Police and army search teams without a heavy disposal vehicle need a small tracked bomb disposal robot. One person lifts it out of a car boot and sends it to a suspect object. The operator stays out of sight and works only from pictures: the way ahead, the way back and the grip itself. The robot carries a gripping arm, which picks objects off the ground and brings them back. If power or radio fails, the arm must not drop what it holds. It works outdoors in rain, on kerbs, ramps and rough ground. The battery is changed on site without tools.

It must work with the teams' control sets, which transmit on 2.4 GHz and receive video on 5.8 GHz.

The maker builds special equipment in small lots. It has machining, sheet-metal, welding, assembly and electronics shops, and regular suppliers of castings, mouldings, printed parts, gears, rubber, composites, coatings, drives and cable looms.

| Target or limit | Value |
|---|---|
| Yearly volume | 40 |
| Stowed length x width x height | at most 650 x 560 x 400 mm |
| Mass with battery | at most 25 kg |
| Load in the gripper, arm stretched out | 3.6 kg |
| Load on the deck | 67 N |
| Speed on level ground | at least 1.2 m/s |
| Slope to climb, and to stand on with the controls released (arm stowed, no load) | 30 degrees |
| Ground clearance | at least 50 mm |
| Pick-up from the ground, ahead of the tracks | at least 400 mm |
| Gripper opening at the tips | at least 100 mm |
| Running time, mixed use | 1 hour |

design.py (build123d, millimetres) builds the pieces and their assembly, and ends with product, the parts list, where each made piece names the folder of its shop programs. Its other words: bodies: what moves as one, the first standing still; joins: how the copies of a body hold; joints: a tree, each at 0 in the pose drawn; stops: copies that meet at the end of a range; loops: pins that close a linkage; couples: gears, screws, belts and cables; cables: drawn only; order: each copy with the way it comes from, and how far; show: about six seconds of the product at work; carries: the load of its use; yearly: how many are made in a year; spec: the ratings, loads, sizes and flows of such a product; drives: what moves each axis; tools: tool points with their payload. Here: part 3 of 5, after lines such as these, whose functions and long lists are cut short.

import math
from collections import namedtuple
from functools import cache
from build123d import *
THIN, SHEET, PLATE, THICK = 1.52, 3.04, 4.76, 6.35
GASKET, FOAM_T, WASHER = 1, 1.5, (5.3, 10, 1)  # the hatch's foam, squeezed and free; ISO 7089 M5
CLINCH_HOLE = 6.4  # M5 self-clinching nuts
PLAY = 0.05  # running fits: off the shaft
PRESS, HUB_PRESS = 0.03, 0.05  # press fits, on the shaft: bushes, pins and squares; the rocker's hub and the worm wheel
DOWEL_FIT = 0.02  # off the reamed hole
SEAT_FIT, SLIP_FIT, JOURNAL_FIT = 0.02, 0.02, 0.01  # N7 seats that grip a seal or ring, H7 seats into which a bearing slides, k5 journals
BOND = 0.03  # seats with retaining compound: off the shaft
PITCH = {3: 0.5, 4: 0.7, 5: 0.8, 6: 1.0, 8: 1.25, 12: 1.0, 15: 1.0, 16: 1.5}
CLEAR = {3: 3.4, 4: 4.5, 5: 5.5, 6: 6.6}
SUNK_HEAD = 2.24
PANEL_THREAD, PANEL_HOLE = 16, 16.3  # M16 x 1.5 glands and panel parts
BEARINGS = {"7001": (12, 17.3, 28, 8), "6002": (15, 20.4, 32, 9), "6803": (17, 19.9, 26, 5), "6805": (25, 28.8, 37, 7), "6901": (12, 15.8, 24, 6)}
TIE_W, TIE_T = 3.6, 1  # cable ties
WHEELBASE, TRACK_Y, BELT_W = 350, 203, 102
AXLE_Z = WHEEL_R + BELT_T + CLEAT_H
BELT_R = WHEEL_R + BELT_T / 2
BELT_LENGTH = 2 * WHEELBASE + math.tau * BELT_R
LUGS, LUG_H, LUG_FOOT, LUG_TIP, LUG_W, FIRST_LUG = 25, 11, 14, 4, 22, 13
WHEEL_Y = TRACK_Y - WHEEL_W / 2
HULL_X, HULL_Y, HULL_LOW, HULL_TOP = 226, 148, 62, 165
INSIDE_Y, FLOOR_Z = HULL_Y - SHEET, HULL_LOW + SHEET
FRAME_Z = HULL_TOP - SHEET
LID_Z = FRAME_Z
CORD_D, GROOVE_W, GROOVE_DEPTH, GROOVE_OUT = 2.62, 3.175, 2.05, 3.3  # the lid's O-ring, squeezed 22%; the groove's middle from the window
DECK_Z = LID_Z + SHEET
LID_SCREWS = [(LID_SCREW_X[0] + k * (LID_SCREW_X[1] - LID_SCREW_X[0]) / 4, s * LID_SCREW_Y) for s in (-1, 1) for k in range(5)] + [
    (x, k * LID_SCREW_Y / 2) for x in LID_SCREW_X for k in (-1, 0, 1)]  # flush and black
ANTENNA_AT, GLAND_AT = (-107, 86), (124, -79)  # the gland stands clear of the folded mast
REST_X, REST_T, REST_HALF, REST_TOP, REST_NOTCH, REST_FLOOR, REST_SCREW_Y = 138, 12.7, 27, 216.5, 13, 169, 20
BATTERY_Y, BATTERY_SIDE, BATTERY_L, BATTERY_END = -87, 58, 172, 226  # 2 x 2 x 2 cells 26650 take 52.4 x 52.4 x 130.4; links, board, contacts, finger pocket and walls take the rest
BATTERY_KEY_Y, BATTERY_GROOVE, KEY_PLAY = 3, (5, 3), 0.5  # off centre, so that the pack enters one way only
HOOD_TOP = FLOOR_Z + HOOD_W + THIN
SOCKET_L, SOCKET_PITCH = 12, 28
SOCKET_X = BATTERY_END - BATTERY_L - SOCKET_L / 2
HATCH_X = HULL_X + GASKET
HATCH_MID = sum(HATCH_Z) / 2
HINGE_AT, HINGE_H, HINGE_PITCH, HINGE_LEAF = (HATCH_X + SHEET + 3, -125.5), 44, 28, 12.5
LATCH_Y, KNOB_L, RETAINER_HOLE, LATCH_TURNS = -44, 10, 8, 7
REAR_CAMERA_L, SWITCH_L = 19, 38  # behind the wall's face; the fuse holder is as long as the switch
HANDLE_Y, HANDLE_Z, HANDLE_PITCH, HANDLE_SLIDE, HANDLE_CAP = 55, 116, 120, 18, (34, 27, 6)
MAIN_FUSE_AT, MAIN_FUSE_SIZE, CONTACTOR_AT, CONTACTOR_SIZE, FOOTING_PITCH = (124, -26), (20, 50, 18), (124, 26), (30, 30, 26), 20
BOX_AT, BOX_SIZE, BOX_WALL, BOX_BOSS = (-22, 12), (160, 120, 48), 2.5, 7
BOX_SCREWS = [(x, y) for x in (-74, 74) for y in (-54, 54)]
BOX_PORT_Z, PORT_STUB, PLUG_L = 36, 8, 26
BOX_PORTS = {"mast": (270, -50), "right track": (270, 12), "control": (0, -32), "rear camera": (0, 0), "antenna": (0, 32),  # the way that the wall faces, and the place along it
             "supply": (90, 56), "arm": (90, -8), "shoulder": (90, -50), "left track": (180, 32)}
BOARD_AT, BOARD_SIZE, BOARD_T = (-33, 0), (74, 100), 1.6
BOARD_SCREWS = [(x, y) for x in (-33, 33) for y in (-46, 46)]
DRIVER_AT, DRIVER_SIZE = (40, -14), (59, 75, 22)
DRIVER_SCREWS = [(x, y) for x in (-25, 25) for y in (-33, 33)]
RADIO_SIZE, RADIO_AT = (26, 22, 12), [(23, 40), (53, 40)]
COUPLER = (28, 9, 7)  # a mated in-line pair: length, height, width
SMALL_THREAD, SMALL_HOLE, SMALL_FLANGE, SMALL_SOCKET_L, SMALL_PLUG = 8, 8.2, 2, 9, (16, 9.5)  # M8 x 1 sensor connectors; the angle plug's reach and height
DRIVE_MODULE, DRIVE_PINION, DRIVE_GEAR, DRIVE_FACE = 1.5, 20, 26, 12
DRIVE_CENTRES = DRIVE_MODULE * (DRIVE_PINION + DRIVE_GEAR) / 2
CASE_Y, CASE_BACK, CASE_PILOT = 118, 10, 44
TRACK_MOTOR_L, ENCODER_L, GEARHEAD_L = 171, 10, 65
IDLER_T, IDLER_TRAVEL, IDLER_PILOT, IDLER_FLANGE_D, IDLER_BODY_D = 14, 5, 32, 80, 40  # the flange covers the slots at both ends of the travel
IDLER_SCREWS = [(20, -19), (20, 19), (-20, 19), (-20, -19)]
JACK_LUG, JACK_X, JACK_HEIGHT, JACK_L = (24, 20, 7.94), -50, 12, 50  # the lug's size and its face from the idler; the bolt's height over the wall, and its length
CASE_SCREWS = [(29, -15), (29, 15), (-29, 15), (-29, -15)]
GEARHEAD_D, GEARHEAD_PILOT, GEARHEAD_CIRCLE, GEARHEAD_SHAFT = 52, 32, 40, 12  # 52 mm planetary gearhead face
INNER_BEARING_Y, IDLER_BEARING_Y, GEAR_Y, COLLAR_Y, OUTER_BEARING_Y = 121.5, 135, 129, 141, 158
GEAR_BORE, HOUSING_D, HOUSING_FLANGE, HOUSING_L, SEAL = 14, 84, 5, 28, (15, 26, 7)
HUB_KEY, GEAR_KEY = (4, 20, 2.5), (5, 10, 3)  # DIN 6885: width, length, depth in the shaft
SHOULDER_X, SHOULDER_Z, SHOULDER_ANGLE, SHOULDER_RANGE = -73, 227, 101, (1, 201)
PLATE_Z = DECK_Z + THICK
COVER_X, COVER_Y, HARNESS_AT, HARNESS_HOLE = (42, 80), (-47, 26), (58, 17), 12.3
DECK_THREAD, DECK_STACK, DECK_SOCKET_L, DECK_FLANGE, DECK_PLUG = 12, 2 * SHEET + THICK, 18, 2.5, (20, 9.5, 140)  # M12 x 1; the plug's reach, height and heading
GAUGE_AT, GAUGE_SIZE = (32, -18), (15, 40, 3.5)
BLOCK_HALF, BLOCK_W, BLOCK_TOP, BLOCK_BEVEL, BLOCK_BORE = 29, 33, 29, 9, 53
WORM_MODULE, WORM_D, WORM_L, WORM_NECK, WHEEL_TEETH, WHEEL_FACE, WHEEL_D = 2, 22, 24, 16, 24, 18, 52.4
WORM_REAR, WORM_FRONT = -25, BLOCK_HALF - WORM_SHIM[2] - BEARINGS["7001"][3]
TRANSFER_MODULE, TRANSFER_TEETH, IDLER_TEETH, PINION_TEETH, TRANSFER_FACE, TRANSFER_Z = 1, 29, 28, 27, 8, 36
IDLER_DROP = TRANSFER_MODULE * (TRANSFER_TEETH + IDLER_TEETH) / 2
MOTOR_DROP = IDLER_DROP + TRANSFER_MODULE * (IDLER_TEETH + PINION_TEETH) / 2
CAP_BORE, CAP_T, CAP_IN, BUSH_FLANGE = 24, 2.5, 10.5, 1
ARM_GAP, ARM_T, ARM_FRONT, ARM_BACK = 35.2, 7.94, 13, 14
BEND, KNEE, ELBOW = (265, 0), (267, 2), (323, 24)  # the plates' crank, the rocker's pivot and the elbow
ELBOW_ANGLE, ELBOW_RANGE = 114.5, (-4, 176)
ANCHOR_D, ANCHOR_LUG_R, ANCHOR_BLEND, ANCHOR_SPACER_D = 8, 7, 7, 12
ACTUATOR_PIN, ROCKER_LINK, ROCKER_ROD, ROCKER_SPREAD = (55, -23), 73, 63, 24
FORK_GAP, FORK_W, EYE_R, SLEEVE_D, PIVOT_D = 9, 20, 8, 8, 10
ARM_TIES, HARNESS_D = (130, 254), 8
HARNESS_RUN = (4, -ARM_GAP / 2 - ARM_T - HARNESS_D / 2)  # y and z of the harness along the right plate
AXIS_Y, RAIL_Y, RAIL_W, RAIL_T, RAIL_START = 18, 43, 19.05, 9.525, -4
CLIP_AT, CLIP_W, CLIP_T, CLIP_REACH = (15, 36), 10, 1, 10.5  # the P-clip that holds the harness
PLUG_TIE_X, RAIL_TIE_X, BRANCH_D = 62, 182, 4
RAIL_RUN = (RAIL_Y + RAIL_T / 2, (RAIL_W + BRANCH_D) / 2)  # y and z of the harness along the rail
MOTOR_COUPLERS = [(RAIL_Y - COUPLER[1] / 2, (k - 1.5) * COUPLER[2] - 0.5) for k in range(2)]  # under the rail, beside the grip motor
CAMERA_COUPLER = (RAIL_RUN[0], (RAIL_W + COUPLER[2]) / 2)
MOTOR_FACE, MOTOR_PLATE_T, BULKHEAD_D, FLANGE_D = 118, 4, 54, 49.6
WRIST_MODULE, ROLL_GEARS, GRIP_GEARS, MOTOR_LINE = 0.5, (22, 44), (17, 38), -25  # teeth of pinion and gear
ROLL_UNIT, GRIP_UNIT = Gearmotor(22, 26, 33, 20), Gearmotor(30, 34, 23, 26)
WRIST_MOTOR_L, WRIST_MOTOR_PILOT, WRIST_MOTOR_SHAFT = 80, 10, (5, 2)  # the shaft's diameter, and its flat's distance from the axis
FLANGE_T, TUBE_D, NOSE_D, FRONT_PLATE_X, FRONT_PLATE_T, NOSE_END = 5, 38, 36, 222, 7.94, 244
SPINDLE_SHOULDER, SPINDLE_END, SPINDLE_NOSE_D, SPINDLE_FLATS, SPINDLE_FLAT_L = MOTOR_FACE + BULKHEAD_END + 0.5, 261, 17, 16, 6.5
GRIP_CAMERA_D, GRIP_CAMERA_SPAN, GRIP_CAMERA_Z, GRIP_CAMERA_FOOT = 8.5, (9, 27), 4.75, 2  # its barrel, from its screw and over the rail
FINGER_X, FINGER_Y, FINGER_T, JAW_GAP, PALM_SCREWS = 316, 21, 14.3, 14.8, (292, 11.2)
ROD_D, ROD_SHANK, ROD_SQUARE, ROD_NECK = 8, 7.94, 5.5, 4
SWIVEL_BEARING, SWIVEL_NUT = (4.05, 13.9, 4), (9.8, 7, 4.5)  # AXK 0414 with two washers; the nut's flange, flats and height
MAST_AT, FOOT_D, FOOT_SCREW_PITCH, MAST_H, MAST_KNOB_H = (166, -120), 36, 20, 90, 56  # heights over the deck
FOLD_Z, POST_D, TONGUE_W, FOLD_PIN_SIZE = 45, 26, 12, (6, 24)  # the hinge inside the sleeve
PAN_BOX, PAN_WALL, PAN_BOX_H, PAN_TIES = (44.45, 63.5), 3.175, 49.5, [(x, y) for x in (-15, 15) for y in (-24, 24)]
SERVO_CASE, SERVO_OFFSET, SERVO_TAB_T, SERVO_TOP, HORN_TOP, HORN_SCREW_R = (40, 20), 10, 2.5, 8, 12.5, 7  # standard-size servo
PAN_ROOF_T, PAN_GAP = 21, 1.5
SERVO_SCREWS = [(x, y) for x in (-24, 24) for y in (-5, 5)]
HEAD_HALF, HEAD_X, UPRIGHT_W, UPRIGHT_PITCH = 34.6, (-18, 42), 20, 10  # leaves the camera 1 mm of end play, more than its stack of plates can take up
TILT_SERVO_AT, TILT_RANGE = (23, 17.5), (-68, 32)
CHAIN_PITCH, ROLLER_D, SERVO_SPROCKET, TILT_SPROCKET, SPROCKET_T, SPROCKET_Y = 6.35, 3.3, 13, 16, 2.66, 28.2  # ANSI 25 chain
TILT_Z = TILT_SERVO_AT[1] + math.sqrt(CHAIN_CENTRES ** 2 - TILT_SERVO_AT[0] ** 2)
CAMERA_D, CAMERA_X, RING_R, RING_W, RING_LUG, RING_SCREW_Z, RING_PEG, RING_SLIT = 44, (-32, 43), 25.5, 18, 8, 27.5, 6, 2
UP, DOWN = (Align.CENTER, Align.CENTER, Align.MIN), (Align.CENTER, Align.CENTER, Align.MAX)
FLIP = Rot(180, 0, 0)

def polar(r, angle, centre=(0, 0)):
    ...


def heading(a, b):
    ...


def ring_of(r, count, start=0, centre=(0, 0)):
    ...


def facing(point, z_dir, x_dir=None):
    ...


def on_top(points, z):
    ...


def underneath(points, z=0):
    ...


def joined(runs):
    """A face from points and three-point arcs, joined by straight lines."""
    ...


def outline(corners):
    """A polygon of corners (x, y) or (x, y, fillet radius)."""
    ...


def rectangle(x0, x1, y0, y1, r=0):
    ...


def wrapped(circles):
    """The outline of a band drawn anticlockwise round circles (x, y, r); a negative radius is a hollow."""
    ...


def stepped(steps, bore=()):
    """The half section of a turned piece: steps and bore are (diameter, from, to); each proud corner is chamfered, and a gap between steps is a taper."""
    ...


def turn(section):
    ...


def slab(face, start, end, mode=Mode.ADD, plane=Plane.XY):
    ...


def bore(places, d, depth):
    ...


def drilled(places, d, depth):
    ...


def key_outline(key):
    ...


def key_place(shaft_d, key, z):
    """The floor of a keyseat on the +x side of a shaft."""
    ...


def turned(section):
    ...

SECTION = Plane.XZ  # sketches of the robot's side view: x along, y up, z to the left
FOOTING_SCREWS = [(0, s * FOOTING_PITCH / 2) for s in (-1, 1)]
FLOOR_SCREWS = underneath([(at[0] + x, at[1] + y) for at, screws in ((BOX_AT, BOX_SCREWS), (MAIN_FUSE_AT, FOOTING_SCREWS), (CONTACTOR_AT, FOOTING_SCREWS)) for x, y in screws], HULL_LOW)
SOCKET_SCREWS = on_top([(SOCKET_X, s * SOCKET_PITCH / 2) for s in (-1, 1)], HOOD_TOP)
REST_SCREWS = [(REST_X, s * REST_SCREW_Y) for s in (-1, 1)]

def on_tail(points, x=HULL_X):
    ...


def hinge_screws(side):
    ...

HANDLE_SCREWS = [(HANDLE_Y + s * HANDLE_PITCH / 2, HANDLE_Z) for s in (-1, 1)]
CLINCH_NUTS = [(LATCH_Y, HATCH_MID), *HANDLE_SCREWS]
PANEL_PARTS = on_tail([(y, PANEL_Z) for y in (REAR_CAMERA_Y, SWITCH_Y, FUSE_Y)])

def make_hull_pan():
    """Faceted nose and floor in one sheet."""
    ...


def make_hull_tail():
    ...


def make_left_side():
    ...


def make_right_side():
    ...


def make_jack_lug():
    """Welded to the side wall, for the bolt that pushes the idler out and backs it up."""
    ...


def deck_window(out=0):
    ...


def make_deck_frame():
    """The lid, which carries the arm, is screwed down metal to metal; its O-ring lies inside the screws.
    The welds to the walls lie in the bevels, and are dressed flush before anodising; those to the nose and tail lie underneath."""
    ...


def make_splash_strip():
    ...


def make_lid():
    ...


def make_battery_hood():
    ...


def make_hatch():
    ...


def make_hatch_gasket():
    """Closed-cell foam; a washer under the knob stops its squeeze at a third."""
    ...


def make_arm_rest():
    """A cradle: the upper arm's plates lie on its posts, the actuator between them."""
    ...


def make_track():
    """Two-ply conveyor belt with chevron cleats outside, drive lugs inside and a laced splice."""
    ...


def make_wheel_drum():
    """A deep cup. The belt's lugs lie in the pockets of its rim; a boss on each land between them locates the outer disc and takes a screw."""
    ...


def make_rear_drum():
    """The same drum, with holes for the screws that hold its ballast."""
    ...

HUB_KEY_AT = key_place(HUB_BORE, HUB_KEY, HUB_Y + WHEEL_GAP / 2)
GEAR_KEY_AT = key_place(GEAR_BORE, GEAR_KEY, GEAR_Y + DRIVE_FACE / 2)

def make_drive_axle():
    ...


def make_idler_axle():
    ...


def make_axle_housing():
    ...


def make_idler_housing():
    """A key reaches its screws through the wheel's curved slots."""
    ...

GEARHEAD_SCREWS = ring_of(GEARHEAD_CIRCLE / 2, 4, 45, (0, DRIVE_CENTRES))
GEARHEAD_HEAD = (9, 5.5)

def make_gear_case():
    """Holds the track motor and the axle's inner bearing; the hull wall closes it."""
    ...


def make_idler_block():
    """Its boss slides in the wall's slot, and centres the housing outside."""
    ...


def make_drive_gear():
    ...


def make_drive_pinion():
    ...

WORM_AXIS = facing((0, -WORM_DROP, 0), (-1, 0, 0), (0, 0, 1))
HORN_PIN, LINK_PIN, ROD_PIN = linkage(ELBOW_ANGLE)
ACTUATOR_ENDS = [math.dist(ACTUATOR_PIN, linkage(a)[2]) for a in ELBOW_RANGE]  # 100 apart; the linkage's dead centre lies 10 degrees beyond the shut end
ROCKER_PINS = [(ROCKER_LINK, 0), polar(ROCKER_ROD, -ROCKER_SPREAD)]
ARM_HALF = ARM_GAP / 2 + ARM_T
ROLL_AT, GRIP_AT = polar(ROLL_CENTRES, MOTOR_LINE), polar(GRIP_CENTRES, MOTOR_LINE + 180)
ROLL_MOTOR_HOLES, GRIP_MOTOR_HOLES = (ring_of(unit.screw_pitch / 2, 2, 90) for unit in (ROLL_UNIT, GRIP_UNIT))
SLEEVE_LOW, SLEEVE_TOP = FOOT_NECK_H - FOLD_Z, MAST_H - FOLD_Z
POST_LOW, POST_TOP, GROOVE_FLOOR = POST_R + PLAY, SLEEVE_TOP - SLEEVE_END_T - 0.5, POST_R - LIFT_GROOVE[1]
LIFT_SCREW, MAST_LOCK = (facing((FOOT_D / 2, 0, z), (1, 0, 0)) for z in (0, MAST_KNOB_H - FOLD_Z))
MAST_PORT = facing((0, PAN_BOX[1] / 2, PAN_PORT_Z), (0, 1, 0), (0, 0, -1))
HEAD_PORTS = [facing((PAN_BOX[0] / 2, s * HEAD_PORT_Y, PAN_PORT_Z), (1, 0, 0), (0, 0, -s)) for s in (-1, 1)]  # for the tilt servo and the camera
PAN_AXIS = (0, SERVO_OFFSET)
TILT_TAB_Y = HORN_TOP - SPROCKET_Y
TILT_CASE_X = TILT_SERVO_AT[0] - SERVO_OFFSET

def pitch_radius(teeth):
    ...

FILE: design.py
def sprocket_outline(teeth):
    """Roller seats, the first on +x."""
    r, runs = pitch_radius(teeth), []
    for a in (360 * k / teeth for k in range(teeth)):
        runs += [[polar(r + 1.3, a - 150 / teeth)], [polar(ROLLER_D / 2 + 0.1, a + e, polar(r, a)) for e in (-110, 180, 110)], [polar(r + 1.3, a + 150 / teeth)]]
    return joined(runs)


def make_servo_sprocket():
    with BuildPart() as sprocket:
        slab(sprocket_outline(SERVO_SPROCKET), 0, SPROCKET_T)
        drilled(on_top(ring_of(HORN_SCREW_R, 4, 45), SPROCKET_T), CLEAR[3], SPROCKET_T)
    return sprocket.part


def make_tilt_sprocket():
    with BuildPart() as sprocket:
        slab(sprocket_outline(TILT_SPROCKET), 0, SPROCKET_T)
        drilled([Pos(0, 0, SPROCKET_T)], 5.1, SPROCKET_T)
        drilled([Pos(0, RING_PEG, SPROCKET_T)], 3.1, SPROCKET_T)
    return sprocket.part


# ======== Bought parts, to their catalogue sizes

def shank(m, length):
    tip = 0.6 * PITCH[m]
    return [(0, -length), (m / 2 - tip, -length), (m / 2, tip - length)]


def keyed(section, across_flats, top, depth):
    """A screw with its hexagon socket."""
    with BuildPart() as screw:
        turn(section)
        with BuildSketch(Plane.XY.offset(top)):
            RegularPolygon(across_flats / 2, 6, major_radius=False)
        extrude(amount=-depth, mode=Mode.SUBTRACT)
    return screw.part


def make_cap_screw(m, length):
    r = {3: 5.5, 4: 7, 5: 8.5}[m] / 2
    return keyed(shank(m, length) + [(m / 2, 0), (r, 0), (r, 0.9 * m), (r - 0.1 * m, m), (0, m)], {3: 2.5, 4: 3, 5: 4}[m], m, 0.55 * m)


def make_button_screw(m, length):
    r, h = {3: 5.7, 4: 7.6, 5: 9.5, 6: 10.5}[m] / 2, 0.55 * m
    return keyed(shank(m, length) + [(m / 2, 0), (r, 0), (r, 0.15 * h), (0.85 * r, 0.55 * h, r), (0.5 * r, h), (0, h)], {3: 2, 4: 2.5, 5: 3, 6: 4}[m], h, 0.35 * m)


def make_sunk_screw(m, length):
    r = SUNK_HEAD * m / 2
    return keyed(shank(m, length) + [(m / 2, m / 2 - r), (r, 0), (0, 0)], {3: 2, 4: 2.5, 5: 3}[m], 0, 0.4 * m)


def make_set_screw(m, length):
    return keyed(shank(m, length) + [(m / 2, 0), (0, 0)], m / 2, 0, 2)


def make_hex_bolt(m, length):
    across_flats, height = {5: (8, 3.5), 6: (10, 4)}[m]
    with BuildPart() as bolt:
        turn(shank(m, length) + [(m / 2, 0), (0, 0)])
        with BuildSketch():
            RegularPolygon(across_flats / 2, 6, major_radius=False)
        extrude(amount=height)
    return bolt.part


def make_thumb_screw():
    with BuildPart() as screw:
        turn(shank(5, KNOB_L) + [(2.5, 0), (4.5, 0), (4.5, 2), (7, 2), (7, 6), (6, 7), (0, 7)])
        bore(on_top(ring_of(7.3, 18), 7), 1.4, 5)
    return screw.part


RETAINER_D, RETAINER_H = 9.5, 8


def make_knob_retainer():
    """The ferrule of a captive panel screw, pressed into the hatch."""
    return turned(stepped([(RETAINER_HOLE + PRESS, 0.1 - SHEET, 0), (11, 0, 0.8), (RETAINER_D, 0.8, RETAINER_H)], [(5.2, 0.1 - SHEET, RETAINER_H)]))


def make_captive_knob():
    top = RETAINER_H + 3
    with BuildPart() as knob:
        turn(shank(5, KNOB_L) + [(2.5, RETAINER_H), (RETAINER_D / 2 + 0.1, RETAINER_H), (RETAINER_D / 2 + 0.1, 1), (7, 1), (7, top - 1), (6, top), (0, top)])
        bore(on_top(ring_of(7.3, 18), top), 1.4, 7)
    return knob.part


def make_nut(m, across_flats, hex_h, collar=0.0):
    with BuildPart() as nut:
        with BuildSketch():
            RegularPolygon(across_flats / 2, 6, major_radius=False)
        extrude(amount=hex_h)
        Cylinder(0.47 * across_flats, hex_h + collar, align=UP)
        bore([Pos(0, 0, hex_h + collar)], m, hex_h + collar)
    return nut.part


def make_flange_nut():
    flange, across_flats, height = SWIVEL_NUT
    with BuildPart() as nut:
        add(make_nut(ROD_NECK, across_flats, height))
        add(make_ring(ROD_NECK, flange, 1))
    return nut.part


def make_clinch_nut():
    return turned([(2.5, -0.9), (CLINCH_HOLE / 2, -0.9), (CLINCH_HOLE / 2, 0), (4.35, 0), (4.35, 2), (2.5, 2)])


def make_ring(inside, outside, width):
    return turned([(outside / 2, 0), (outside / 2, width), (inside / 2, width), (inside / 2, 0)])


def make_inner_ring(name):
    return make_ring(BEARINGS[name][0], BEARINGS[name][1], BEARINGS[name][3])


def make_outer_ring(name):
    _, inner, outside, width = BEARINGS[name]
    return turned(stepped([(outside, 0, width)], [(inner + 0.6, 0, width)]))


def make_bush(inside, outside, flange, length):
    """The flange's underside is on z = 0."""
    return turned(stepped([(outside, -length, 0), (flange, 0, BUSH_FLANGE)], [(inside, -length, BUSH_FLANGE)]))


def make_lid_seal():
    path = deck_window(GROOVE_OUT).outer_wire()
    with BuildPart() as seal:
        with BuildSketch(Plane(path @ 0, z_dir=path % 0)):
            Circle(CORD_D / 2)
        sweep(path=path)
    return seal.part


def make_key(key):
    with BuildPart() as part:
        slab(key_outline(key), 0, key[0])
    return part.part


def make_dowel(d, length):
    return turned(stepped([(d, 0, length)]))


def make_gearmotor(steps, shaft_d, screws, m, depth):
    """The mounting face is on z = 0."""
    with BuildPart() as motor:
        turn(stepped(steps, [(0, steps[0][1], -10), (shaft_d + 0.2, -10, steps[-1][2])]))
        bore(on_top(screws, 0), m, depth)
    return motor.part


def make_roll_motor():
    can_d, head_d, head_l, _ = ROLL_UNIT
    return make_gearmotor([(can_d, -WRIST_MOTOR_L, -head_l), (head_d, -head_l, 0), (WRIST_MOTOR_PILOT - DOWEL_FIT, 0, 2.5)], WRIST_MOTOR_SHAFT[0], ROLL_MOTOR_HOLES, 3, 6)


def make_grip_gearhead():
    return make_gearmotor([(GRIP_UNIT.head_d, -GRIP_UNIT.head_l, 0), (WRIST_MOTOR_PILOT - DOWEL_FIT, 0, 2.5)], WRIST_MOTOR_SHAFT[0], GRIP_MOTOR_HOLES, 3, 6)


def make_grip_motor_can():
    """End cap, can, and the flange that carries the gearhead."""
    can_d, _, head_l, _ = GRIP_UNIT
    cap, flange = 4 - WRIST_MOTOR_L, -head_l - 13
    return turned(stepped([(can_d - 2, -WRIST_MOTOR_L, cap), (can_d, cap, flange), (can_d + 1, flange, -head_l)]))


def make_keyed_shaft():
    with BuildPart() as shaft:
        turn(stepped([(GEARHEAD_SHAFT - BOND, -9.9, 25)]))
        slab(key_outline((4, 11)), 0, 4, plane=Plane(key_place(GEARHEAD_SHAFT, HUB_KEY, GEAR_Y - CASE_Y + DRIVE_FACE / 2)))
    return shaft.part


def make_d_shaft(d, flat, start, end):
    with BuildPart() as shaft:
        turn(stepped([(d, -9.9, end)]))
        slab(rectangle(-d, d, flat, d), start, end, Mode.SUBTRACT)
    return shaft.part


# Shut, the rod's nut stands on the floor of the tube; fully out, it meets the guide bush, and 28 mm of rod are still inside
ACTUATOR_HEAD, ACTUATOR_TUBE_END, ACTUATOR_GUIDE_L, ACTUATOR_ROD_D, ACTUATOR_ROD_L = (13, 43, 12.5), 131, 14, 11.5, 141
ACTUATOR_NUT = (14, 10)
HEAD_OFFSET, WORM_OFFSET = -3, -5  # the gear head and its motor lie behind the screw's axis
ACTUATOR_MOTOR = Pos(sum(ACTUATOR_HEAD[:2]) / 2, WORM_OFFSET, -ACTUATOR_HEAD[2])
ACTUATOR_PORT = facing((-13, 0, -55), (-1, 0, 0), (0, 1, 0))


def make_actuator_case():
    start, end, half = ACTUATOR_HEAD
    with BuildPart() as case:
        slab(wrapped([(0, 0, ANCHOR_LUG_R), (start, -EYE_R, 0), (start, EYE_R, 0)]), 0.1 - FORK_GAP / 2, FORK_GAP / 2 - 0.1)
        slab(rectangle(HEAD_OFFSET - half, HEAD_OFFSET + half, -half, half, 2), start, end, plane=Plane.YZ)
        slab(rectangle(start + 5, end - 7, HEAD_OFFSET - 2, HEAD_OFFSET + 9, 1.5), half - 1, half, Mode.SUBTRACT)
        with Locations((end - 4, HEAD_OFFSET - 6, half)):
            Cylinder(2.75, 1.6, align=UP)
        with Locations(Plane.YZ.offset(end)):
            Cylinder(9, ACTUATOR_TUBE_END - end, align=UP)
        bore([Plane.YZ.offset(ACTUATOR_TUBE_END).location], ACTUATOR_NUT[0] + 0.1, ACTUATOR_TUBE_END - ACTUATOR_ENDS[0] + ACTUATOR_ROD_L)
        bore([Pos(0, 0, FORK_GAP)], ANCHOR_D + PLAY, 2 * FORK_GAP)
    return case.part


def make_actuator_motor():
    with BuildPart() as motor:
        turn(stepped([(7, -64, -62), (28, -62, -18), (26, -18, -3), (20, -3, 0)]))
        add(ACTUATOR_PORT * make_small_socket(2))
    return motor.part


def make_actuator_wiper():
    stop = ACTUATOR_ENDS[1] - ACTUATOR_ROD_L + ACTUATOR_NUT[1] - ACTUATOR_TUBE_END
    return turned(stepped([(ACTUATOR_NUT[0] + 0.1, stop, 0), (19, 0, ACTUATOR_GUIDE_L)], [(ACTUATOR_ROD_D + 0.1, stop, ACTUATOR_GUIDE_L)]))


def make_actuator_rod():
    with BuildPart() as rod:
        with Locations(Plane.YZ.offset(-ACTUATOR_ROD_L)):
            Cylinder(ACTUATOR_ROD_D / 2, ACTUATOR_ROD_L - 20, align=UP)
            Cylinder(ACTUATOR_NUT[0] / 2, ACTUATOR_NUT[1], align=UP)
        with BuildSketch():
            Circle(7.5)
            add(rectangle(-20, 0, -3.5, 3.5))
            Circle(SLEEVE_D / 2, mode=Mode.SUBTRACT)
        extrude(amount=FORK_GAP / 2 - 0.1, both=True)
    return rod.part


def make_servo_case():
    half, wide = SERVO_CASE[0] / 2, SERVO_CASE[1] / 2
    with BuildPart() as case:
        slab(rectangle(-half, half, -wide, wide, 1), -28.5, SERVO_TOP)
        slab(rectangle(-half - 7.3, half + 7.3, 1 - wide, wide - 1, 1), -SERVO_TAB_T, 0)
        with Locations((SERVO_OFFSET, 0, SERVO_TOP)):
            Cylinder(5, 1.5, align=UP)
        bore([Pos(SERVO_OFFSET, 0, 9.5)], 6.1, 8)
        bore(on_top(SERVO_SCREWS, 0), CLEAR[3], SERVO_TAB_T)
    return case.part


HORN_HOLES = ring_of(HORN_SCREW_R, 4, 45)


def make_servo_horn():
    with BuildPart() as horn:
        turn(stepped([(6, 1.6, 9.6), (20, 9.6, HORN_TOP)]))
        bore(on_top(HORN_HOLES, HORN_TOP), 3, HORN_TOP - 9.6)
    return horn.part


def make_chain():
    """Round the tilt sprocket at the origin and the servo's sprocket."""
    wheels = [((0, 0), TILT_SPROCKET), ((TILT_SERVO_AT[0], TILT_SERVO_AT[1] - TILT_Z), SERVO_SPROCKET)]
    wraps = []
    for (centre, teeth), (other, other_teeth) in zip(wheels, wheels[::-1]):
        free = math.degrees(math.acos((pitch_radius(teeth) - pitch_radius(other_teeth)) / math.dist(centre, other)))
        first, last = (heading(centre, other) + free) * teeth / 360, (heading(centre, other) - free + 360) * teeth / 360
        wraps.append([polar(pitch_radius(teeth), 360 * k / teeth, centre) for k in range(round(first), round(last) + 1)])
    rollers = []
    for wrap, following in zip(wraps, wraps[::-1]):
        span = math.dist(wrap[-1], following[0])
        links = round(span / CHAIN_PITCH)
        rollers += wrap + [polar(span * k / links, heading(wrap[-1], following[0]), wrap[-1]) for k in range(1, links)]
    with BuildSketch() as plates:
        add(wrapped([(*c, pitch_radius(z) + 1.6) for c, z in wheels]))
        add(wrapped([(*c, pitch_radius(z) - 1.9) for c, z in wheels]), mode=Mode.SUBTRACT)
        with Locations(*rollers):
            Circle(2.8)
    with BuildPart() as chain:
        slab(plates.sketch, 1.6, 2.4)
        slab(plates.sketch, -2.4, -1.6)
        with Locations(*rollers):
            Cylinder(ROLLER_D / 2, 6)
    return chain.part

def make_mast_camera():
    front, rear, r = -CAMERA_X[0], -CAMERA_X[1], CAMERA_D / 2
    with BuildPart() as camera:
        turn([(0, rear - 13), (3.5, rear - 13), (5, rear - 11), (5, rear - 2), (7, rear - 2), (7, rear), (r, rear, 5),
              *[p for z in (rear + 8, front - 17) for p in ((r, z), (r - 0.6, z), (r - 0.6, z + 1), (r, z + 1))],  # the seams of the end cap and the hood
              (r, front, 1), (r - 1.5, front), (r - 1.5, front - 2), (r - 3, front - 2), (r - 3, front - 5), (7, front - 5), (7, front - 9), (0, front - 9)])
        with BuildSketch(Plane.XY.offset(rear - 10)):
            RegularPolygon(5.5, 6, major_radius=False)
        extrude(amount=7)
        with Locations(facing((0, r - 0.5, rear + 23), (0, 1, 0))):
            Cylinder(2, 1.7, align=UP)
    return camera.part


def make_gripper_camera():
    """A small barrel, sunk into its flat foot."""
    (rear, front), r = GRIP_CAMERA_SPAN, GRIP_CAMERA_D / 2
    with BuildPart() as camera:
        slab(wrapped([(0, 0, r), (front - 8, -2.5, 1), (front - 8, 2.5, 1)]), 0, GRIP_CAMERA_FOOT)
        with Locations(Plane.YZ * Pos(0, GRIP_CAMERA_Z)):
            add(turned([(0, rear), (r - 2, rear), (r, rear + 4), (r, front, 0.5), (r - 1.2, front), (r - 1.7, front - 1), (0, front - 1)]))
        bore([Pos(0, 0, GRIP_CAMERA_FOOT)], CLEAR[3], GRIP_CAMERA_FOOT)
    return camera.part


def make_panel_part(length, head):
    """An M16 body behind the panel, and its head's steps before it."""
    return turned(stepped([(PANEL_THREAD, -length, 0), *head]))


def make_gland(whip=False):
    with BuildPart() as gland:
        turn([(0 if whip else 5, -8), (8, -8), (8, 0), (7.6, 0), (7.6, 5.5), (10.6, 5.5), (10.6, 25, 4)] +
             ([(6, 25), (5.5, 102), (3.2, 108), (2.6, 143, 2), (0, 143)] if whip else [(5, 25)]))
        for z, h, across in ((0, 3.5, 19), (7, 12, 22 if whip else 19)):
            with BuildSketch(Plane.XY.offset(z)):
                RegularPolygon(across / 2, 6, major_radius=False)
                Circle(0.1 if whip else 5, mode=Mode.ADD if whip else Mode.SUBTRACT)
            extrude(amount=h)
    return gland.part


def make_block(size, r=1.5):
    with BuildPart() as block:
        slab(rectangle(-size[0] / 2, size[0] / 2, -size[1] / 2, size[1] / 2, r), 0, size[2])
    return block.part


def make_lead_coupler():
    """A plug latched in its socket."""
    length, high, wide = COUPLER
    with BuildPart() as coupler:
        slab(rectangle(-high / 2, high / 2, -wide / 2, wide / 2, 1.5), -5, length / 2 - 4, plane=Plane.YZ)
        slab(rectangle(1 - high / 2, high / 2 - 1, 0.5 - wide / 2, wide / 2 - 0.5, 1.5), -length / 2, length / 2, plane=Plane.YZ)
    return coupler.part


CLIP_LOOP = (-CLIP_REACH, HARNESS_D / 2 + CLIP_T)


def make_harness_clip():
    with BuildPart() as clip:
        slab(rectangle(-CLIP_W / 2, CLIP_W / 2, -CLIP_REACH, CLIP_W / 2), 0, 2 * CLIP_T)
        with Locations(Plane.YZ * Pos(*CLIP_LOOP)):
            Cylinder(HARNESS_D / 2 + CLIP_T, CLIP_W)
            Cylinder(HARNESS_D / 2, CLIP_W, mode=Mode.SUBTRACT)
        bore([Pos(0, 0, 2 * CLIP_T)], CLEAR[3], 2 * CLIP_T)
    return clip.part


def make_footed_block(size):
    with BuildPart() as block:
        add(make_block(size, 3))
        bore(underneath(FOOTING_SCREWS), 3, 8)
    return block.part


PLUG_THREAD, DECK_PLUG_THREAD, PLUG_GRIP = 14, 10, 6


def make_box_socket():
    return make_panel_part(PORT_STUB, [(20, 0, 2), (PLUG_THREAD, 2, 2 + PLUG_GRIP)])


def make_box_plug():
    with BuildPart() as plug:
        turn(stepped([(19, 2, 13), (15, 13, PLUG_L - 5), (10, PLUG_L - 5, PLUG_L)]))
        bore(underneath([(0, 0)], 2), PLUG_THREAD, PLUG_GRIP + 0.6)
    return plug.part


def make_deck_socket():
    return turned(stepped([(DECK_THREAD, -DECK_SOCKET_L, 0), (16, 0, DECK_FLANGE), (DECK_PLUG_THREAD, DECK_FLANGE, DECK_FLANGE + PLUG_GRIP)]))


def angle_plug(thread, seat_z, ring_d, outlet_d, reach, height):
    top = height + outlet_d / 2 + 0.5
    with BuildPart() as plug:
        turn([(0, seat_z), (ring_d / 2, seat_z), (ring_d / 2, top, ring_d / 5), (0, top)])
        with Locations(facing((0, 0, height), (1, 0, 0))):
            Cylinder(outlet_d / 2, reach, align=UP)
        bore(underneath([(0, 0)], seat_z), thread, PLUG_GRIP + 0.6)
    return plug.part


def make_deck_plug():
    return angle_plug(DECK_PLUG_THREAD, DECK_FLANGE, 15, 11, *DECK_PLUG[:2])


def make_small_socket(length=SMALL_SOCKET_L):
    return turned(stepped([(SMALL_THREAD, -length, 0), (11, 0, SMALL_FLANGE), (SMALL_THREAD, SMALL_FLANGE, SMALL_FLANGE + PLUG_GRIP)]))


def make_small_plug():
    return angle_plug(SMALL_THREAD, SMALL_FLANGE, 11, 7, *SMALL_PLUG)


def make_cable_tie(circles):
    """Drawn tight round a bar's corners and a cable, given as circles (y, z, r); its head lies on the bar's first side."""
    y, z = ((circles[0][k] + circles[1][k]) / 2 for k in (0, 1))
    with BuildPart() as tie:
        slab(wrapped([(a, b, r + TIE_T) for a, b, r in circles]), -TIE_W / 2, TIE_W / 2, plane=Plane.YZ)
        slab(Pos(y, z) * Rot(0, 0, heading(*circles[:2])) * rectangle(-2.5, 2.5, -3.5, -0.5, 0.5), -2.5, 2.5, plane=Plane.YZ)
        slab(wrapped([(a, b, r + 0.02) for a, b, r in circles]), -3, 3, Mode.SUBTRACT, Plane.YZ)
    return tie.part


def make_arm_tie():
    inner, outer = -ARM_GAP / 2, -ARM_GAP / 2 - ARM_T
    return make_cable_tie([(-ARM_BACK, inner, 0), (-ARM_BACK, outer, 0), (*HARNESS_RUN, HARNESS_D / 2), (ARM_FRONT, outer, 0), (ARM_FRONT, inner, 0)])


def coupler_corner(at, sy, sz):
    return at[0] + sy * (COUPLER[1] / 2 - 1.5), at[1] + sz * (COUPLER[2] / 2 - 1.5), 1.5


def make_plug_tie():
    """Round the rail, the harness and the two motors' couplers."""
    top, half = RAIL_Y + RAIL_T, RAIL_W / 2
    return make_cable_tie([(top, -half, 0), (top, half, 0), (*RAIL_RUN, BRANCH_D / 2), (RAIL_Y, half, 0),
                           coupler_corner(MOTOR_COUPLERS[1], -1, 1), *[coupler_corner(MOTOR_COUPLERS[0], s, -1) for s in (-1, 1)]])


def make_rail_tie():
    """Round the rail and the camera's coupler."""
    top, half = RAIL_Y + RAIL_T, RAIL_W / 2
    return make_cable_tie([(top, -half, 0), (top, half, 0), *[coupler_corner(CAMERA_COUPLER, s, 1) for s in (1, -1)], (RAIL_Y, half, 0), (RAIL_Y, -half, 0)])


def make_charge_gauge():
    with BuildPart() as gauge:
        add(make_block(GAUGE_SIZE))
        bore(on_top([(0, (k - 3.5) * 4.4) for k in range(8)], GAUGE_SIZE[2]), 3, 0.6)
    return gauge.part


def make_battery():
    """A groove runs along its top; two fingers hook into the undercut pocket at its end."""
    half, (wide, deep) = BATTERY_SIDE / 2, BATTERY_GROOVE
    with BuildPart() as battery:
        slab(rectangle(-half, half, 0, BATTERY_SIDE, 6), 0, BATTERY_L, plane=Plane.YZ)
        slab(rectangle(BATTERY_KEY_Y - wide / 2, BATTERY_KEY_Y + wide / 2, BATTERY_SIDE - deep, BATTERY_SIDE), 0, BATTERY_L, Mode.SUBTRACT, Plane.YZ)
        slab(rectangle(-18, 18, 14, 36, 4), BATTERY_L - 2, BATTERY_L, Mode.SUBTRACT, Plane.YZ)
        slab(rectangle(-18, 18, 14, 45, 4), BATTERY_L - 14, BATTERY_L - 2, Mode.SUBTRACT, Plane.YZ)
    return battery.part


def make_battery_socket():
    with BuildPart() as socket:
        Box(SOCKET_L, 40, 22, align=DOWN)
        bore(on_top([(0, s * SOCKET_PITCH / 2) for s in (-1, 1)], 0), 3, 7)
    return socket.part


def make_hinge_leaf(side):
    """side is -1 for the leaf on the hull, which carries the pin, and 1 for the leaf on the hatch."""
    half, quarter = HINGE_H / 2, HINGE_H / 4
    with BuildPart() as leaf:
        slab(rectangle(-3 if side > 0 else HULL_X - HINGE_AT[0], -1, side * 3.3, side * (HINGE_LEAF + 5)), -half, half)
        for start, end in [(0.1 - quarter, quarter - 0.1)] if side > 0 else [(-half, -quarter), (quarter, half)]:
            slab(wrapped([(0, 0, 2.9), *[(-3, side * 4, 0), (-1, side * 4, 0)][::-side]]), start, end)
        Cylinder(1.5 + 0.05 * (side > 0), HINGE_H, mode=Mode.SUBTRACT if side > 0 else Mode.ADD)
        bore([facing((-1, side * HINGE_LEAF, s * HINGE_PITCH / 2), (1, 0, 0)) for s in (-1, 1)], CLEAR[3], 8)
    return leaf.part


STRAP_W, STRAP_T, CAP_POST = 22, 3, 8


def make_strap_handle():
    """Lying flat. Lifted, its slotted ends slide in under their caps and it rises 40 mm."""
    reach = HANDLE_PITCH / 2
    half = [(reach + HANDLE_SLIDE + 8, 0, 0), (reach - 12, 0, 12), (reach - 32, 8, 25)]
    line = half + [(-x, z, r) for x, z, r in half[::-1]]
    with BuildPart() as handle:
        slab(outline(line + [(x, z + STRAP_T, r) for x, z, r in line[::-1]]), -STRAP_W / 2, STRAP_W / 2, plane=Plane.XZ)
        with BuildSketch():
            with Locations(*[(s * (reach + HANDLE_SLIDE / 2), 0) for s in (-1, 1)]):
                SlotCenterToCenter(HANDLE_SLIDE, CAP_POST + 0.4)
        extrude(amount=STRAP_T, mode=Mode.SUBTRACT)
    return handle.part


def make_handle_cap():
    """The screw clamps its post, and leaves the strap free."""
    length, width, height = HANDLE_CAP
    with BuildPart() as cap:
        slab(outline([(-6, -width / 2, 1), (length - 6, -width / 2, 3), (length - 6, width / 2, 3), (-6, width / 2, 1)]), 0, height)
        slab(rectangle(-6, length - 7.5, -STRAP_W / 2 - 0.3, STRAP_W / 2 + 0.3), 0, STRAP_T + 1, Mode.SUBTRACT)
        Cylinder(CAP_POST / 2, height, align=UP)
        bore([Pos(0, 0, height)], CLEAR[5], height)
    return cap.part


BOX_BOSSES = [(BOARD_AT[0] + x, BOARD_AT[1] + y) for x, y in BOARD_SCREWS] + [(DRIVER_AT[0] + x, DRIVER_AT[1] + y) for x, y in DRIVER_SCREWS]


def box_port(name):
    """On the outside of its wall, with z outward."""
    wall, along = BOX_PORTS[name]
    x, y = polar(1, wall)
    return facing((along if wall % 180 else x * BOX_SIZE[0] / 2, y * BOX_SIZE[1] / 2 if wall % 180 else along, BOX_PORT_Z), (x, y, 0), (-y, x, 0))


def box_outline(inset=0):
    return rectangle(inset - BOX_SIZE[0] / 2, BOX_SIZE[0] / 2 - inset, inset - BOX_SIZE[1] / 2, BOX_SIZE[1] / 2 - inset, 6 - inset)


def make_electronics_box():
    with BuildPart() as box:
        slab(box_outline(), 0, BOX_SIZE[2])
        slab(box_outline(BOX_WALL), BOX_WALL, BOX_SIZE[2], Mode.SUBTRACT)
        with Locations(*BOX_SCREWS):
            Cylinder(4.5, BOX_SIZE[2], align=UP)
        with Locations(*BOX_BOSSES):
            Cylinder(3.3, BOX_BOSS, align=UP)
        bore(on_top(BOX_SCREWS, BOX_SIZE[2]) + underneath(BOX_SCREWS), 3, 9)
        bore(on_top(BOX_BOSSES, BOX_BOSS), 3, 5.8)
        bore([box_port(name) for name in BOX_PORTS], PANEL_HOLE, BOX_WALL)
    return box.part


def make_box_lid():
    with BuildPart() as lid:
        slab(box_outline(), 0, BOX_WALL)
        bore(on_top(BOX_SCREWS, BOX_WALL), CLEAR[3], BOX_WALL)
    return lid.part


def make_track_driver():
    with BuildPart() as driver:
        add(make_block((*DRIVER_SIZE[:2], BOARD_T)))
        slab(rectangle(-18, 16, -27, 27), BOARD_T, 8)
        for k in range(7):
            slab(rectangle(-18, 16, 8.7 * k - 27, 8.7 * k - 25.2), 8, DRIVER_SIZE[2])
        slab(rectangle(18, 29, -27, 27), BOARD_T, 14)
        bore(on_top(DRIVER_SCREWS, BOARD_T), 3.2, BOARD_T)
    return driver.part


def make_control_board():
    """Four arm bridges with current sensing, the 12 V and 5 V converters, the video buffer and switch, a tilt sensor, and their controller."""
    with BuildPart() as board:
        slab(rectangle(-BOARD_SIZE[0] / 2, BOARD_SIZE[0] / 2, -BOARD_SIZE[1] / 2, BOARD_SIZE[1] / 2), 0, BOARD_T)
        bore(on_top(BOARD_SCREWS, BOARD_T), 3.2, BOARD_T)
    return board.part


# ======== Where the links stand

def lift(z):
    return Pos(0, 0, z)


def spin(angle):
    return Rot(0, 0, angle)


def axle_frame(x, side):
    return facing((x, 0, AXLE_Z), (0, side, 0), (-side, 0, 0))


def land_angle(lug, wrap_start, start_angle):
    """The turn of a wheel whose first land lies half way behind that lug."""
    return start_angle + math.degrees((FIRST_LUG + (lug + 0.5) * BELT_LENGTH / LUGS - wrap_start) / BELT_R)


# The left track is driven at the nose and the right one at the tail
FRONT_TURN, REAR_TURN = land_angle(10, WHEELBASE / 2, 90), land_angle(18, (WHEELBASE + BELT_LENGTH) / 2, 270)
AXLES = [axle_frame(-WHEELBASE / 2, -1), axle_frame(WHEELBASE / 2, 1), axle_frame(WHEELBASE / 2, -1), axle_frame(-WHEELBASE / 2, 1)]
TURNS = [FRONT_TURN, -FRONT_TURN, REAR_TURN, -REAR_TURN]
SHAFTS = [frame * spin(angle) for frame, angle in zip(AXLES, TURNS)]
WHEELS = [shaft * lift(WHEEL_Y) for shaft in SHAFTS]
TRACK_MOTORS = [frame * Pos(0, DRIVE_CENTRES, CASE_Y) for frame in AXLES[:2]]
PINIONS = [motor * spin(90 + 180 / DRIVE_PINION - (angle - 90) * DRIVE_GEAR / DRIVE_PINION) for motor, angle in zip(TRACK_MOTORS, TURNS)]
JACK_LUGS = [frame * facing((JACK_X, 0, HULL_Y), (-1, 0, 0), (0, -1, 0)) for frame in AXLES[2:]]
JACKS = [lug * Pos(0, JACK_HEIGHT) for lug in JACK_LUGS]
DECK, BOX = lift(DECK_Z), Pos(*BOX_AT, FLOOR_Z)
HATCH, HINGE = Plane.YZ.location * lift(HATCH_X), Pos(*HINGE_AT, HATCH_MID)
LATCH, HANDLE = HATCH * Pos(LATCH_Y, HATCH_MID, SHEET), on_tail([(HANDLE_Y, HANDLE_Z)])[0]
PORTS = {name: BOX * box_port(name) for name in BOX_PORTS}
SOCKETS = [place for name, place in PORTS.items() if name != "supply"]
DECK_PORT = Pos(*HARNESS_AT, PLATE_Z + SHEET) * spin(DECK_PLUG[2])

SHOULDER = facing((SHOULDER_X, 0, SHOULDER_Z), (0, -1, 0), (1, 0, 0))
WORM_AT = SHOULDER * WORM_AXIS
HANGER = WORM_AT * lift(BLOCK_HALF)
WORM_TURN = WHEEL_TEETH * (SHOULDER_ANGLE + 90) + 90  # its thread lies in the wheel's gap
IDLER_TURN = 90 - (180 + (WORM_TURN + 90) * TRANSFER_TEETH) / IDLER_TEETH
PINION_TURN = 90 - (180 + (IDLER_TURN + 90) * IDLER_TEETH) / PINION_TEETH
TRANSFER = [WORM_AT * Pos(0, -drop) * spin(angle) for drop, angle in ((0, WORM_TURN), (IDLER_DROP, IDLER_TURN), (MOTOR_DROP, PINION_TURN))]
SHOULDER_MOTOR_AT = HANGER * Pos(0, -MOTOR_DROP)
UPPER = SHOULDER * spin(SHOULDER_ANGLE)
BOTH_SIDES = (Location(), FLIP)
ROCKER = UPPER * Pos(*KNEE) * spin(heading(KNEE, LINK_PIN))
LINK = UPPER * Pos(*LINK_PIN) * spin(heading(LINK_PIN, HORN_PIN))
ACTUATOR = UPPER * Pos(*ACTUATOR_PIN) * spin(heading(ACTUATOR_PIN, ROD_PIN))
ANCHOR, ACTUATOR_PLUG = UPPER * Pos(*ACTUATOR_PIN), ACTUATOR * ACTUATOR_MOTOR * ACTUATOR_PORT
ACTUATOR_L = math.dist(ACTUATOR_PIN, ROD_PIN)
FORE = UPPER * Pos(*ELBOW) * spin(ELBOW_ANGLE) * FLIP
WRIST = FORE * facing((0, AXIS_Y, 0), (1, 0, 0), (0, 0, -1))
GEARBOX = WRIST * lift(MOTOR_FACE)
ROLL_MOTOR, GRIP_MOTOR = GEARBOX * Pos(*ROLL_AT) * spin(MOTOR_LINE), GEARBOX * Pos(*GRIP_AT) * spin(MOTOR_LINE + 180)
ROLL_ROTOR = ROLL_MOTOR * spin(180 / ROLL_GEARS[0])  # a gap faces the spindle's tooth
CLIP = FORE * Pos(*CLIP_AT, FORK_W / 2)
PALM = FORE * Pos(FINGER_X, AXIS_Y)
FINGERS = [PALM * side * Pos(0, FINGER_Y) for side in BOTH_SIDES]

FOLD = Pos(*MAST_AT, DECK_Z + FOLD_Z)
PAN_FLOOR = FOLD * lift(SLEEVE_TOP)
MAST_KNOB = FOLD * MAST_LOCK * lift(GROOVE_FLOOR + KNOB_L - FOOT_D / 2)
PAN_ROOF = PAN_FLOOR * lift(PLATE + PAN_BOX_H)
PAN_WALLS = PAN_FLOOR * lift(PLATE)
MAST_PLUG, HEAD_PLUGS = PAN_WALLS * MAST_PORT, [PAN_WALLS * port for port in HEAD_PORTS]
COUPLERS = [*[FORE * Pos(PLUG_TIE_X, *at) for at in MOTOR_COUPLERS], FORE * Pos(RAIL_TIE_X, *CAMERA_COUPLER),
            PAN_WALLS * Pos(-5, -8, COUPLER[2] / 2) * spin(90)]  # roll motor, grip motor, gripper camera, pan servo
HEAD = PAN_ROOF * lift(PAN_ROOF_T + PAN_GAP)
PAN_PIVOT = PAN_ROOF * Pos(*PAN_AXIS)
PAN_SERVO = PAN_ROOF * spin(90)
TILT_SERVO = HEAD * facing((TILT_CASE_X, TILT_TAB_Y, TILT_SERVO_AT[1]), (0, -1, 0), (1, 0, 0))
TILT_HORN = TILT_SERVO * Pos(SERVO_OFFSET, 0)
UPRIGHTS = [HEAD * facing((0, s * HEAD_HALF, 0), (0, s, 0), (-s, 0, 0)) for s in (-1, 1)]
TILT = HEAD * facing((0, 0, TILT_Z), (0, -1, 0), (1, 0, 0))
CAMERA = HEAD * facing((0, 0, TILT_Z), (-1, 0, 0), (0, -1, 0))

if __name__ == "__main__":
    cap_screw, button_screw, sunk_screw = cache(make_cap_screw), cache(make_button_screw), cache(make_sunk_screw)
    inner_ring, outer_ring = cache(make_inner_ring), cache(make_outer_ring)

    def each(places, piece):
        return [place * piece for place in places]

    def within(frames, places):
        return [frame * place for frame in frames for place in places]

    inner_bearings = within(AXLES[:2], [lift(INNER_BEARING_Y)]) + within(AXLES[2:], [lift(IDLER_BEARING_Y)])
    outer_bearings = within(AXLES, [lift(OUTER_BEARING_Y)])
    worm_bearings = [WORM_AT * lift(z) for z in (WORM_REAR, WORM_FRONT)]
    wrist_bearings = [WRIST * lift(z) for z in (SPINDLE_SHOULDER, NOSE_END - 5)]
    horn_pin = UPPER * Pos(*HORN_PIN)
    rocker_pins = [ROCKER * Pos(*p) for p in ROCKER_PINS]
    trunnions = [TILT * side * lift(SPROCKET_Y + SPROCKET_T) for side in BOTH_SIDES]
    arm_faces = [(UPPER * Pos(*p) * side * lift(ARM_HALF)) for p in ((0, 0), KNEE, ELBOW) for side in BOTH_SIDES]
    shoulder_gear_z = lift(TRANSFER_Z)
    track_motor = make_gearmotor([(40, -TRACK_MOTOR_L, ENCODER_L - TRACK_MOTOR_L), (54, ENCODER_L - TRACK_MOTOR_L, -GEARHEAD_L), (GEARHEAD_D, -GEARHEAD_L, 0), (GEARHEAD_PILOT - PLAY, 0, 3)],
                                 GEARHEAD_SHAFT, ring_of(GEARHEAD_CIRCLE / 2, 4, 45), 5, 10)
    wrist_motor_shaft = make_d_shaft(WRIST_MOTOR_SHAFT[0] - SLIP_FIT, WRIST_MOTOR_SHAFT[1], MOTOR_PLATE_T, 12)

    assembly = Compound(children=[
        make_hull_pan(),  # Hull pan-1
        make_hull_tail(),  # Hull tail-1
        SECTION.location * lift(INSIDE_Y) * make_left_side(),  # Left side-1
        SECTION.location * lift(-HULL_Y) * make_right_side(),  # Right side-1
        *each(JACK_LUGS, make_jack_lug()),  # Jack lug
        lift(FRAME_Z - PLATE) * make_deck_frame(),  # Deck frame-1
        lift(HULL_TOP) * make_splash_strip(),  # Splash strip-1
        Pos(0, BATTERY_Y, 0) * make_battery_hood(),  # Battery hood-1
        lift(FRAME_Z - GROOVE_DEPTH + CORD_D / 2) * make_lid_seal(),  # Lid seal-1
        lift(LID_Z) * make_lid(),  # Lid-1
        *each(on_top(LID_SCREWS, DECK_Z), sunk_screw(3, 8)),  # Lid screw
        Pos(SOCKET_X, BATTERY_Y, HOOD_TOP - THIN) * make_battery_socket(),  # Battery socket-1
        *each(within([Pos(0, BATTERY_Y, 0)], SOCKET_SCREWS), button_screw(3, 6)),  # Socket screw
        Pos(BATTERY_END - BATTERY_L, BATTERY_Y, FLOOR_Z) * make_battery(),  # Battery-1
        HATCH * make_hatch(),  # Hatch-1
        HATCH * lift(-FOAM_T) * make_hatch_gasket(),  # Hatch gasket-1
        HATCH * Pos(LATCH_Y, HATCH_MID, -GASKET) * make_ring(*WASHER),  # Hatch washer-1
        *each(within(on_tail(CLINCH_NUTS, HULL_X - SHEET), [FLIP]), make_clinch_nut()),  # Clinch nut
        HINGE * make_hinge_leaf(-1),  # Hinge on hull-1
        HINGE * make_hinge_leaf(1),  # Hinge on hatch-1
        *each(on_tail(hinge_screws(-1), HINGE_AT[0] - 1), button_screw(3, 10)),  # Hinge screw
        *each(on_tail(hinge_screws(1), HINGE_AT[0] - 1), button_screw(3, 5)),  # Hatch screw
        LATCH * make_knob_retainer(),  # Knob retainer-1
        LATCH * make_captive_knob(),  # Hatch knob-1
        HANDLE * make_strap_handle(),  # Carry handle-1
        *each([HANDLE * spin(angle) * Pos(HANDLE_PITCH / 2, 0) for angle in (180, 0)], make_handle_cap()),  # Handle cap
        *each(on_tail(HANDLE_SCREWS, HULL_X + HANDLE_CAP[2]), button_screw(5, 12)),  # Handle screw
        Pos(*MAIN_FUSE_AT, FLOOR_Z) * make_footed_block(MAIN_FUSE_SIZE),  # Main fuse-1
        Pos(*CONTACTOR_AT, FLOOR_Z) * make_footed_block(CONTACTOR_SIZE),  # Contactor-1
        PANEL_PARTS[0] * make_panel_part(REAR_CAMERA_L, [(22, 0, 4), (12, 4, 7)]),  # Rear camera-1
        PANEL_PARTS[1] * make_panel_part(SWITCH_L, [(20, 0, 2), (14, 2, 5)]),  # Power switch-1
        PANEL_PARTS[2] * make_panel_part(SWITCH_L, [(19, 0, 2), (15, 2, 8)]),  # Fuse holder-1
        *each(within(PANEL_PARTS + on_top([ANTENNA_AT, GLAND_AT], DECK_Z), [lift(-SHEET) * FLIP]) + within(PORTS.values(), [lift(-BOX_WALL) * FLIP]), make_nut(PANEL_THREAD, 20, 4)),  # Panel nut
        Pos(*ANTENNA_AT, DECK_Z) * make_gland(whip=True),  # Antenna-1
        Pos(*GLAND_AT, DECK_Z) * make_gland(),  # Mast gland-1
        Pos(REST_X - REST_T / 2, 0, DECK_Z) * Plane.YZ.location * make_arm_rest(),  # Arm rest-1
        *each(underneath(REST_SCREWS, LID_Z), cap_screw(4, 12)),  # Rest screw

        BOX * make_electronics_box(),  # Electronics box-1
        BOX * lift(BOX_SIZE[2]) * make_box_lid(),  # Box lid-1
        *each(SOCKETS, make_box_socket()),  # Box socket
        *each(SOCKETS, make_box_plug()),  # Box plug
        PORTS["supply"] * make_gland(),  # Supply gland-1
        *each(FLOOR_SCREWS, sunk_screw(3, 10)),  # Floor screw
        *each(within([BOX], on_top(BOX_SCREWS, BOX_SIZE[2] + BOX_WALL)), button_screw(3, 10)),  # Box screw
        BOX * Pos(*BOARD_AT, BOX_BOSS) * make_control_board(),  # Control board-1
        BOX * Pos(*DRIVER_AT, BOX_BOSS) * make_track_driver(),  # Track driver-1
        *each(within([BOX], on_top(BOX_BOSSES, BOX_BOSS + BOARD_T)), button_screw(3, 6)),  # Board screw
        BOX * Pos(*RADIO_AT[0], BOX_WALL) * make_block(RADIO_SIZE),  # Receiver-1
        BOX * Pos(*RADIO_AT[1], BOX_WALL) * make_block(RADIO_SIZE),  # Video transmitter-1

        *each([SECTION.location * Pos(0, AXLE_Z, s * TRACK_Y) * spin(90 - 90 * s) for s in (1, -1)], make_track()),  # Track
        *each(within(AXLES[:2], [lift(CASE_Y)]), make_gear_case()),  # Gear case
        *each(within(AXLES[2:], [lift(INSIDE_Y - IDLER_T)]), make_idler_block()),  # Idler block
        *each(within(AXLES[:2], [lift(HULL_Y)]), make_axle_housing()),  # Axle housing
        *each(within(AXLES[:2], on_top(CASE_SCREWS, HULL_Y + HOUSING_FLANGE)), make_hex_bolt(5, 16)),  # Housing screw
        *each(within(AXLES[2:], [lift(HULL_Y)]), make_idler_housing()),  # Idler housing
        *each(within(AXLES[2:], on_top(IDLER_SCREWS, HULL_Y + HOUSING_FLANGE)), cap_screw(5, 20)),  # Slide screw
        *each(within(JACKS, [lift(JACK_L + JACK_X + IDLER_BODY_D / 2)]), make_hex_bolt(6, JACK_L)),  # Jack bolt
        *each(within(JACKS, [lift(JACK_LUG[2])]), make_nut(6, 10, 5.2)),  # Jack nut
        *each(inner_bearings, outer_ring("6901")),  # Inner bearing cup
        *each(inner_bearings, inner_ring("6901")),  # Inner bearing cone
        *each(outer_bearings, outer_ring("6002")),  # Outer bearing cup
        *each(outer_bearings, inner_ring("6002")),  # Outer bearing cone
        *each(within(AXLES, [lift(HULL_Y + HOUSING_L - SEAL[2])]), make_ring(*SEAL)),  # Axle seal

        *each(TRACK_MOTORS, track_motor),  # Track motor
        *each(PINIONS, make_keyed_shaft()),  # Track motor shaft
        *each(within(AXLES[:2], on_top(GEARHEAD_SCREWS, CASE_Y + CASE_BACK - GEARHEAD_HEAD[1])), cap_screw(5, 12)),  # Gearhead screw
        *each(within(PINIONS, [lift(GEAR_Y - CASE_Y)]), make_drive_pinion()),  # Drive pinion
        *each(within(SHAFTS[:2], [lift(GEAR_Y)]), make_drive_gear()),  # Drive gear
        *each(SHAFTS[:2], make_drive_axle()),  # Drive axle
        *each(SHAFTS[2:], make_idler_axle()),  # Idler axle
        *each(within(SHAFTS[:2], [GEAR_KEY_AT]), make_key(GEAR_KEY)),  # Gear key
        *each(within(SHAFTS, [HUB_KEY_AT]), make_key(HUB_KEY)),  # Hub key
        *each([WHEELS[0], WHEELS[3]], make_wheel_drum()),  # Wheel drum
        *each(WHEELS[1:3], make_rear_drum()),  # Rear drum
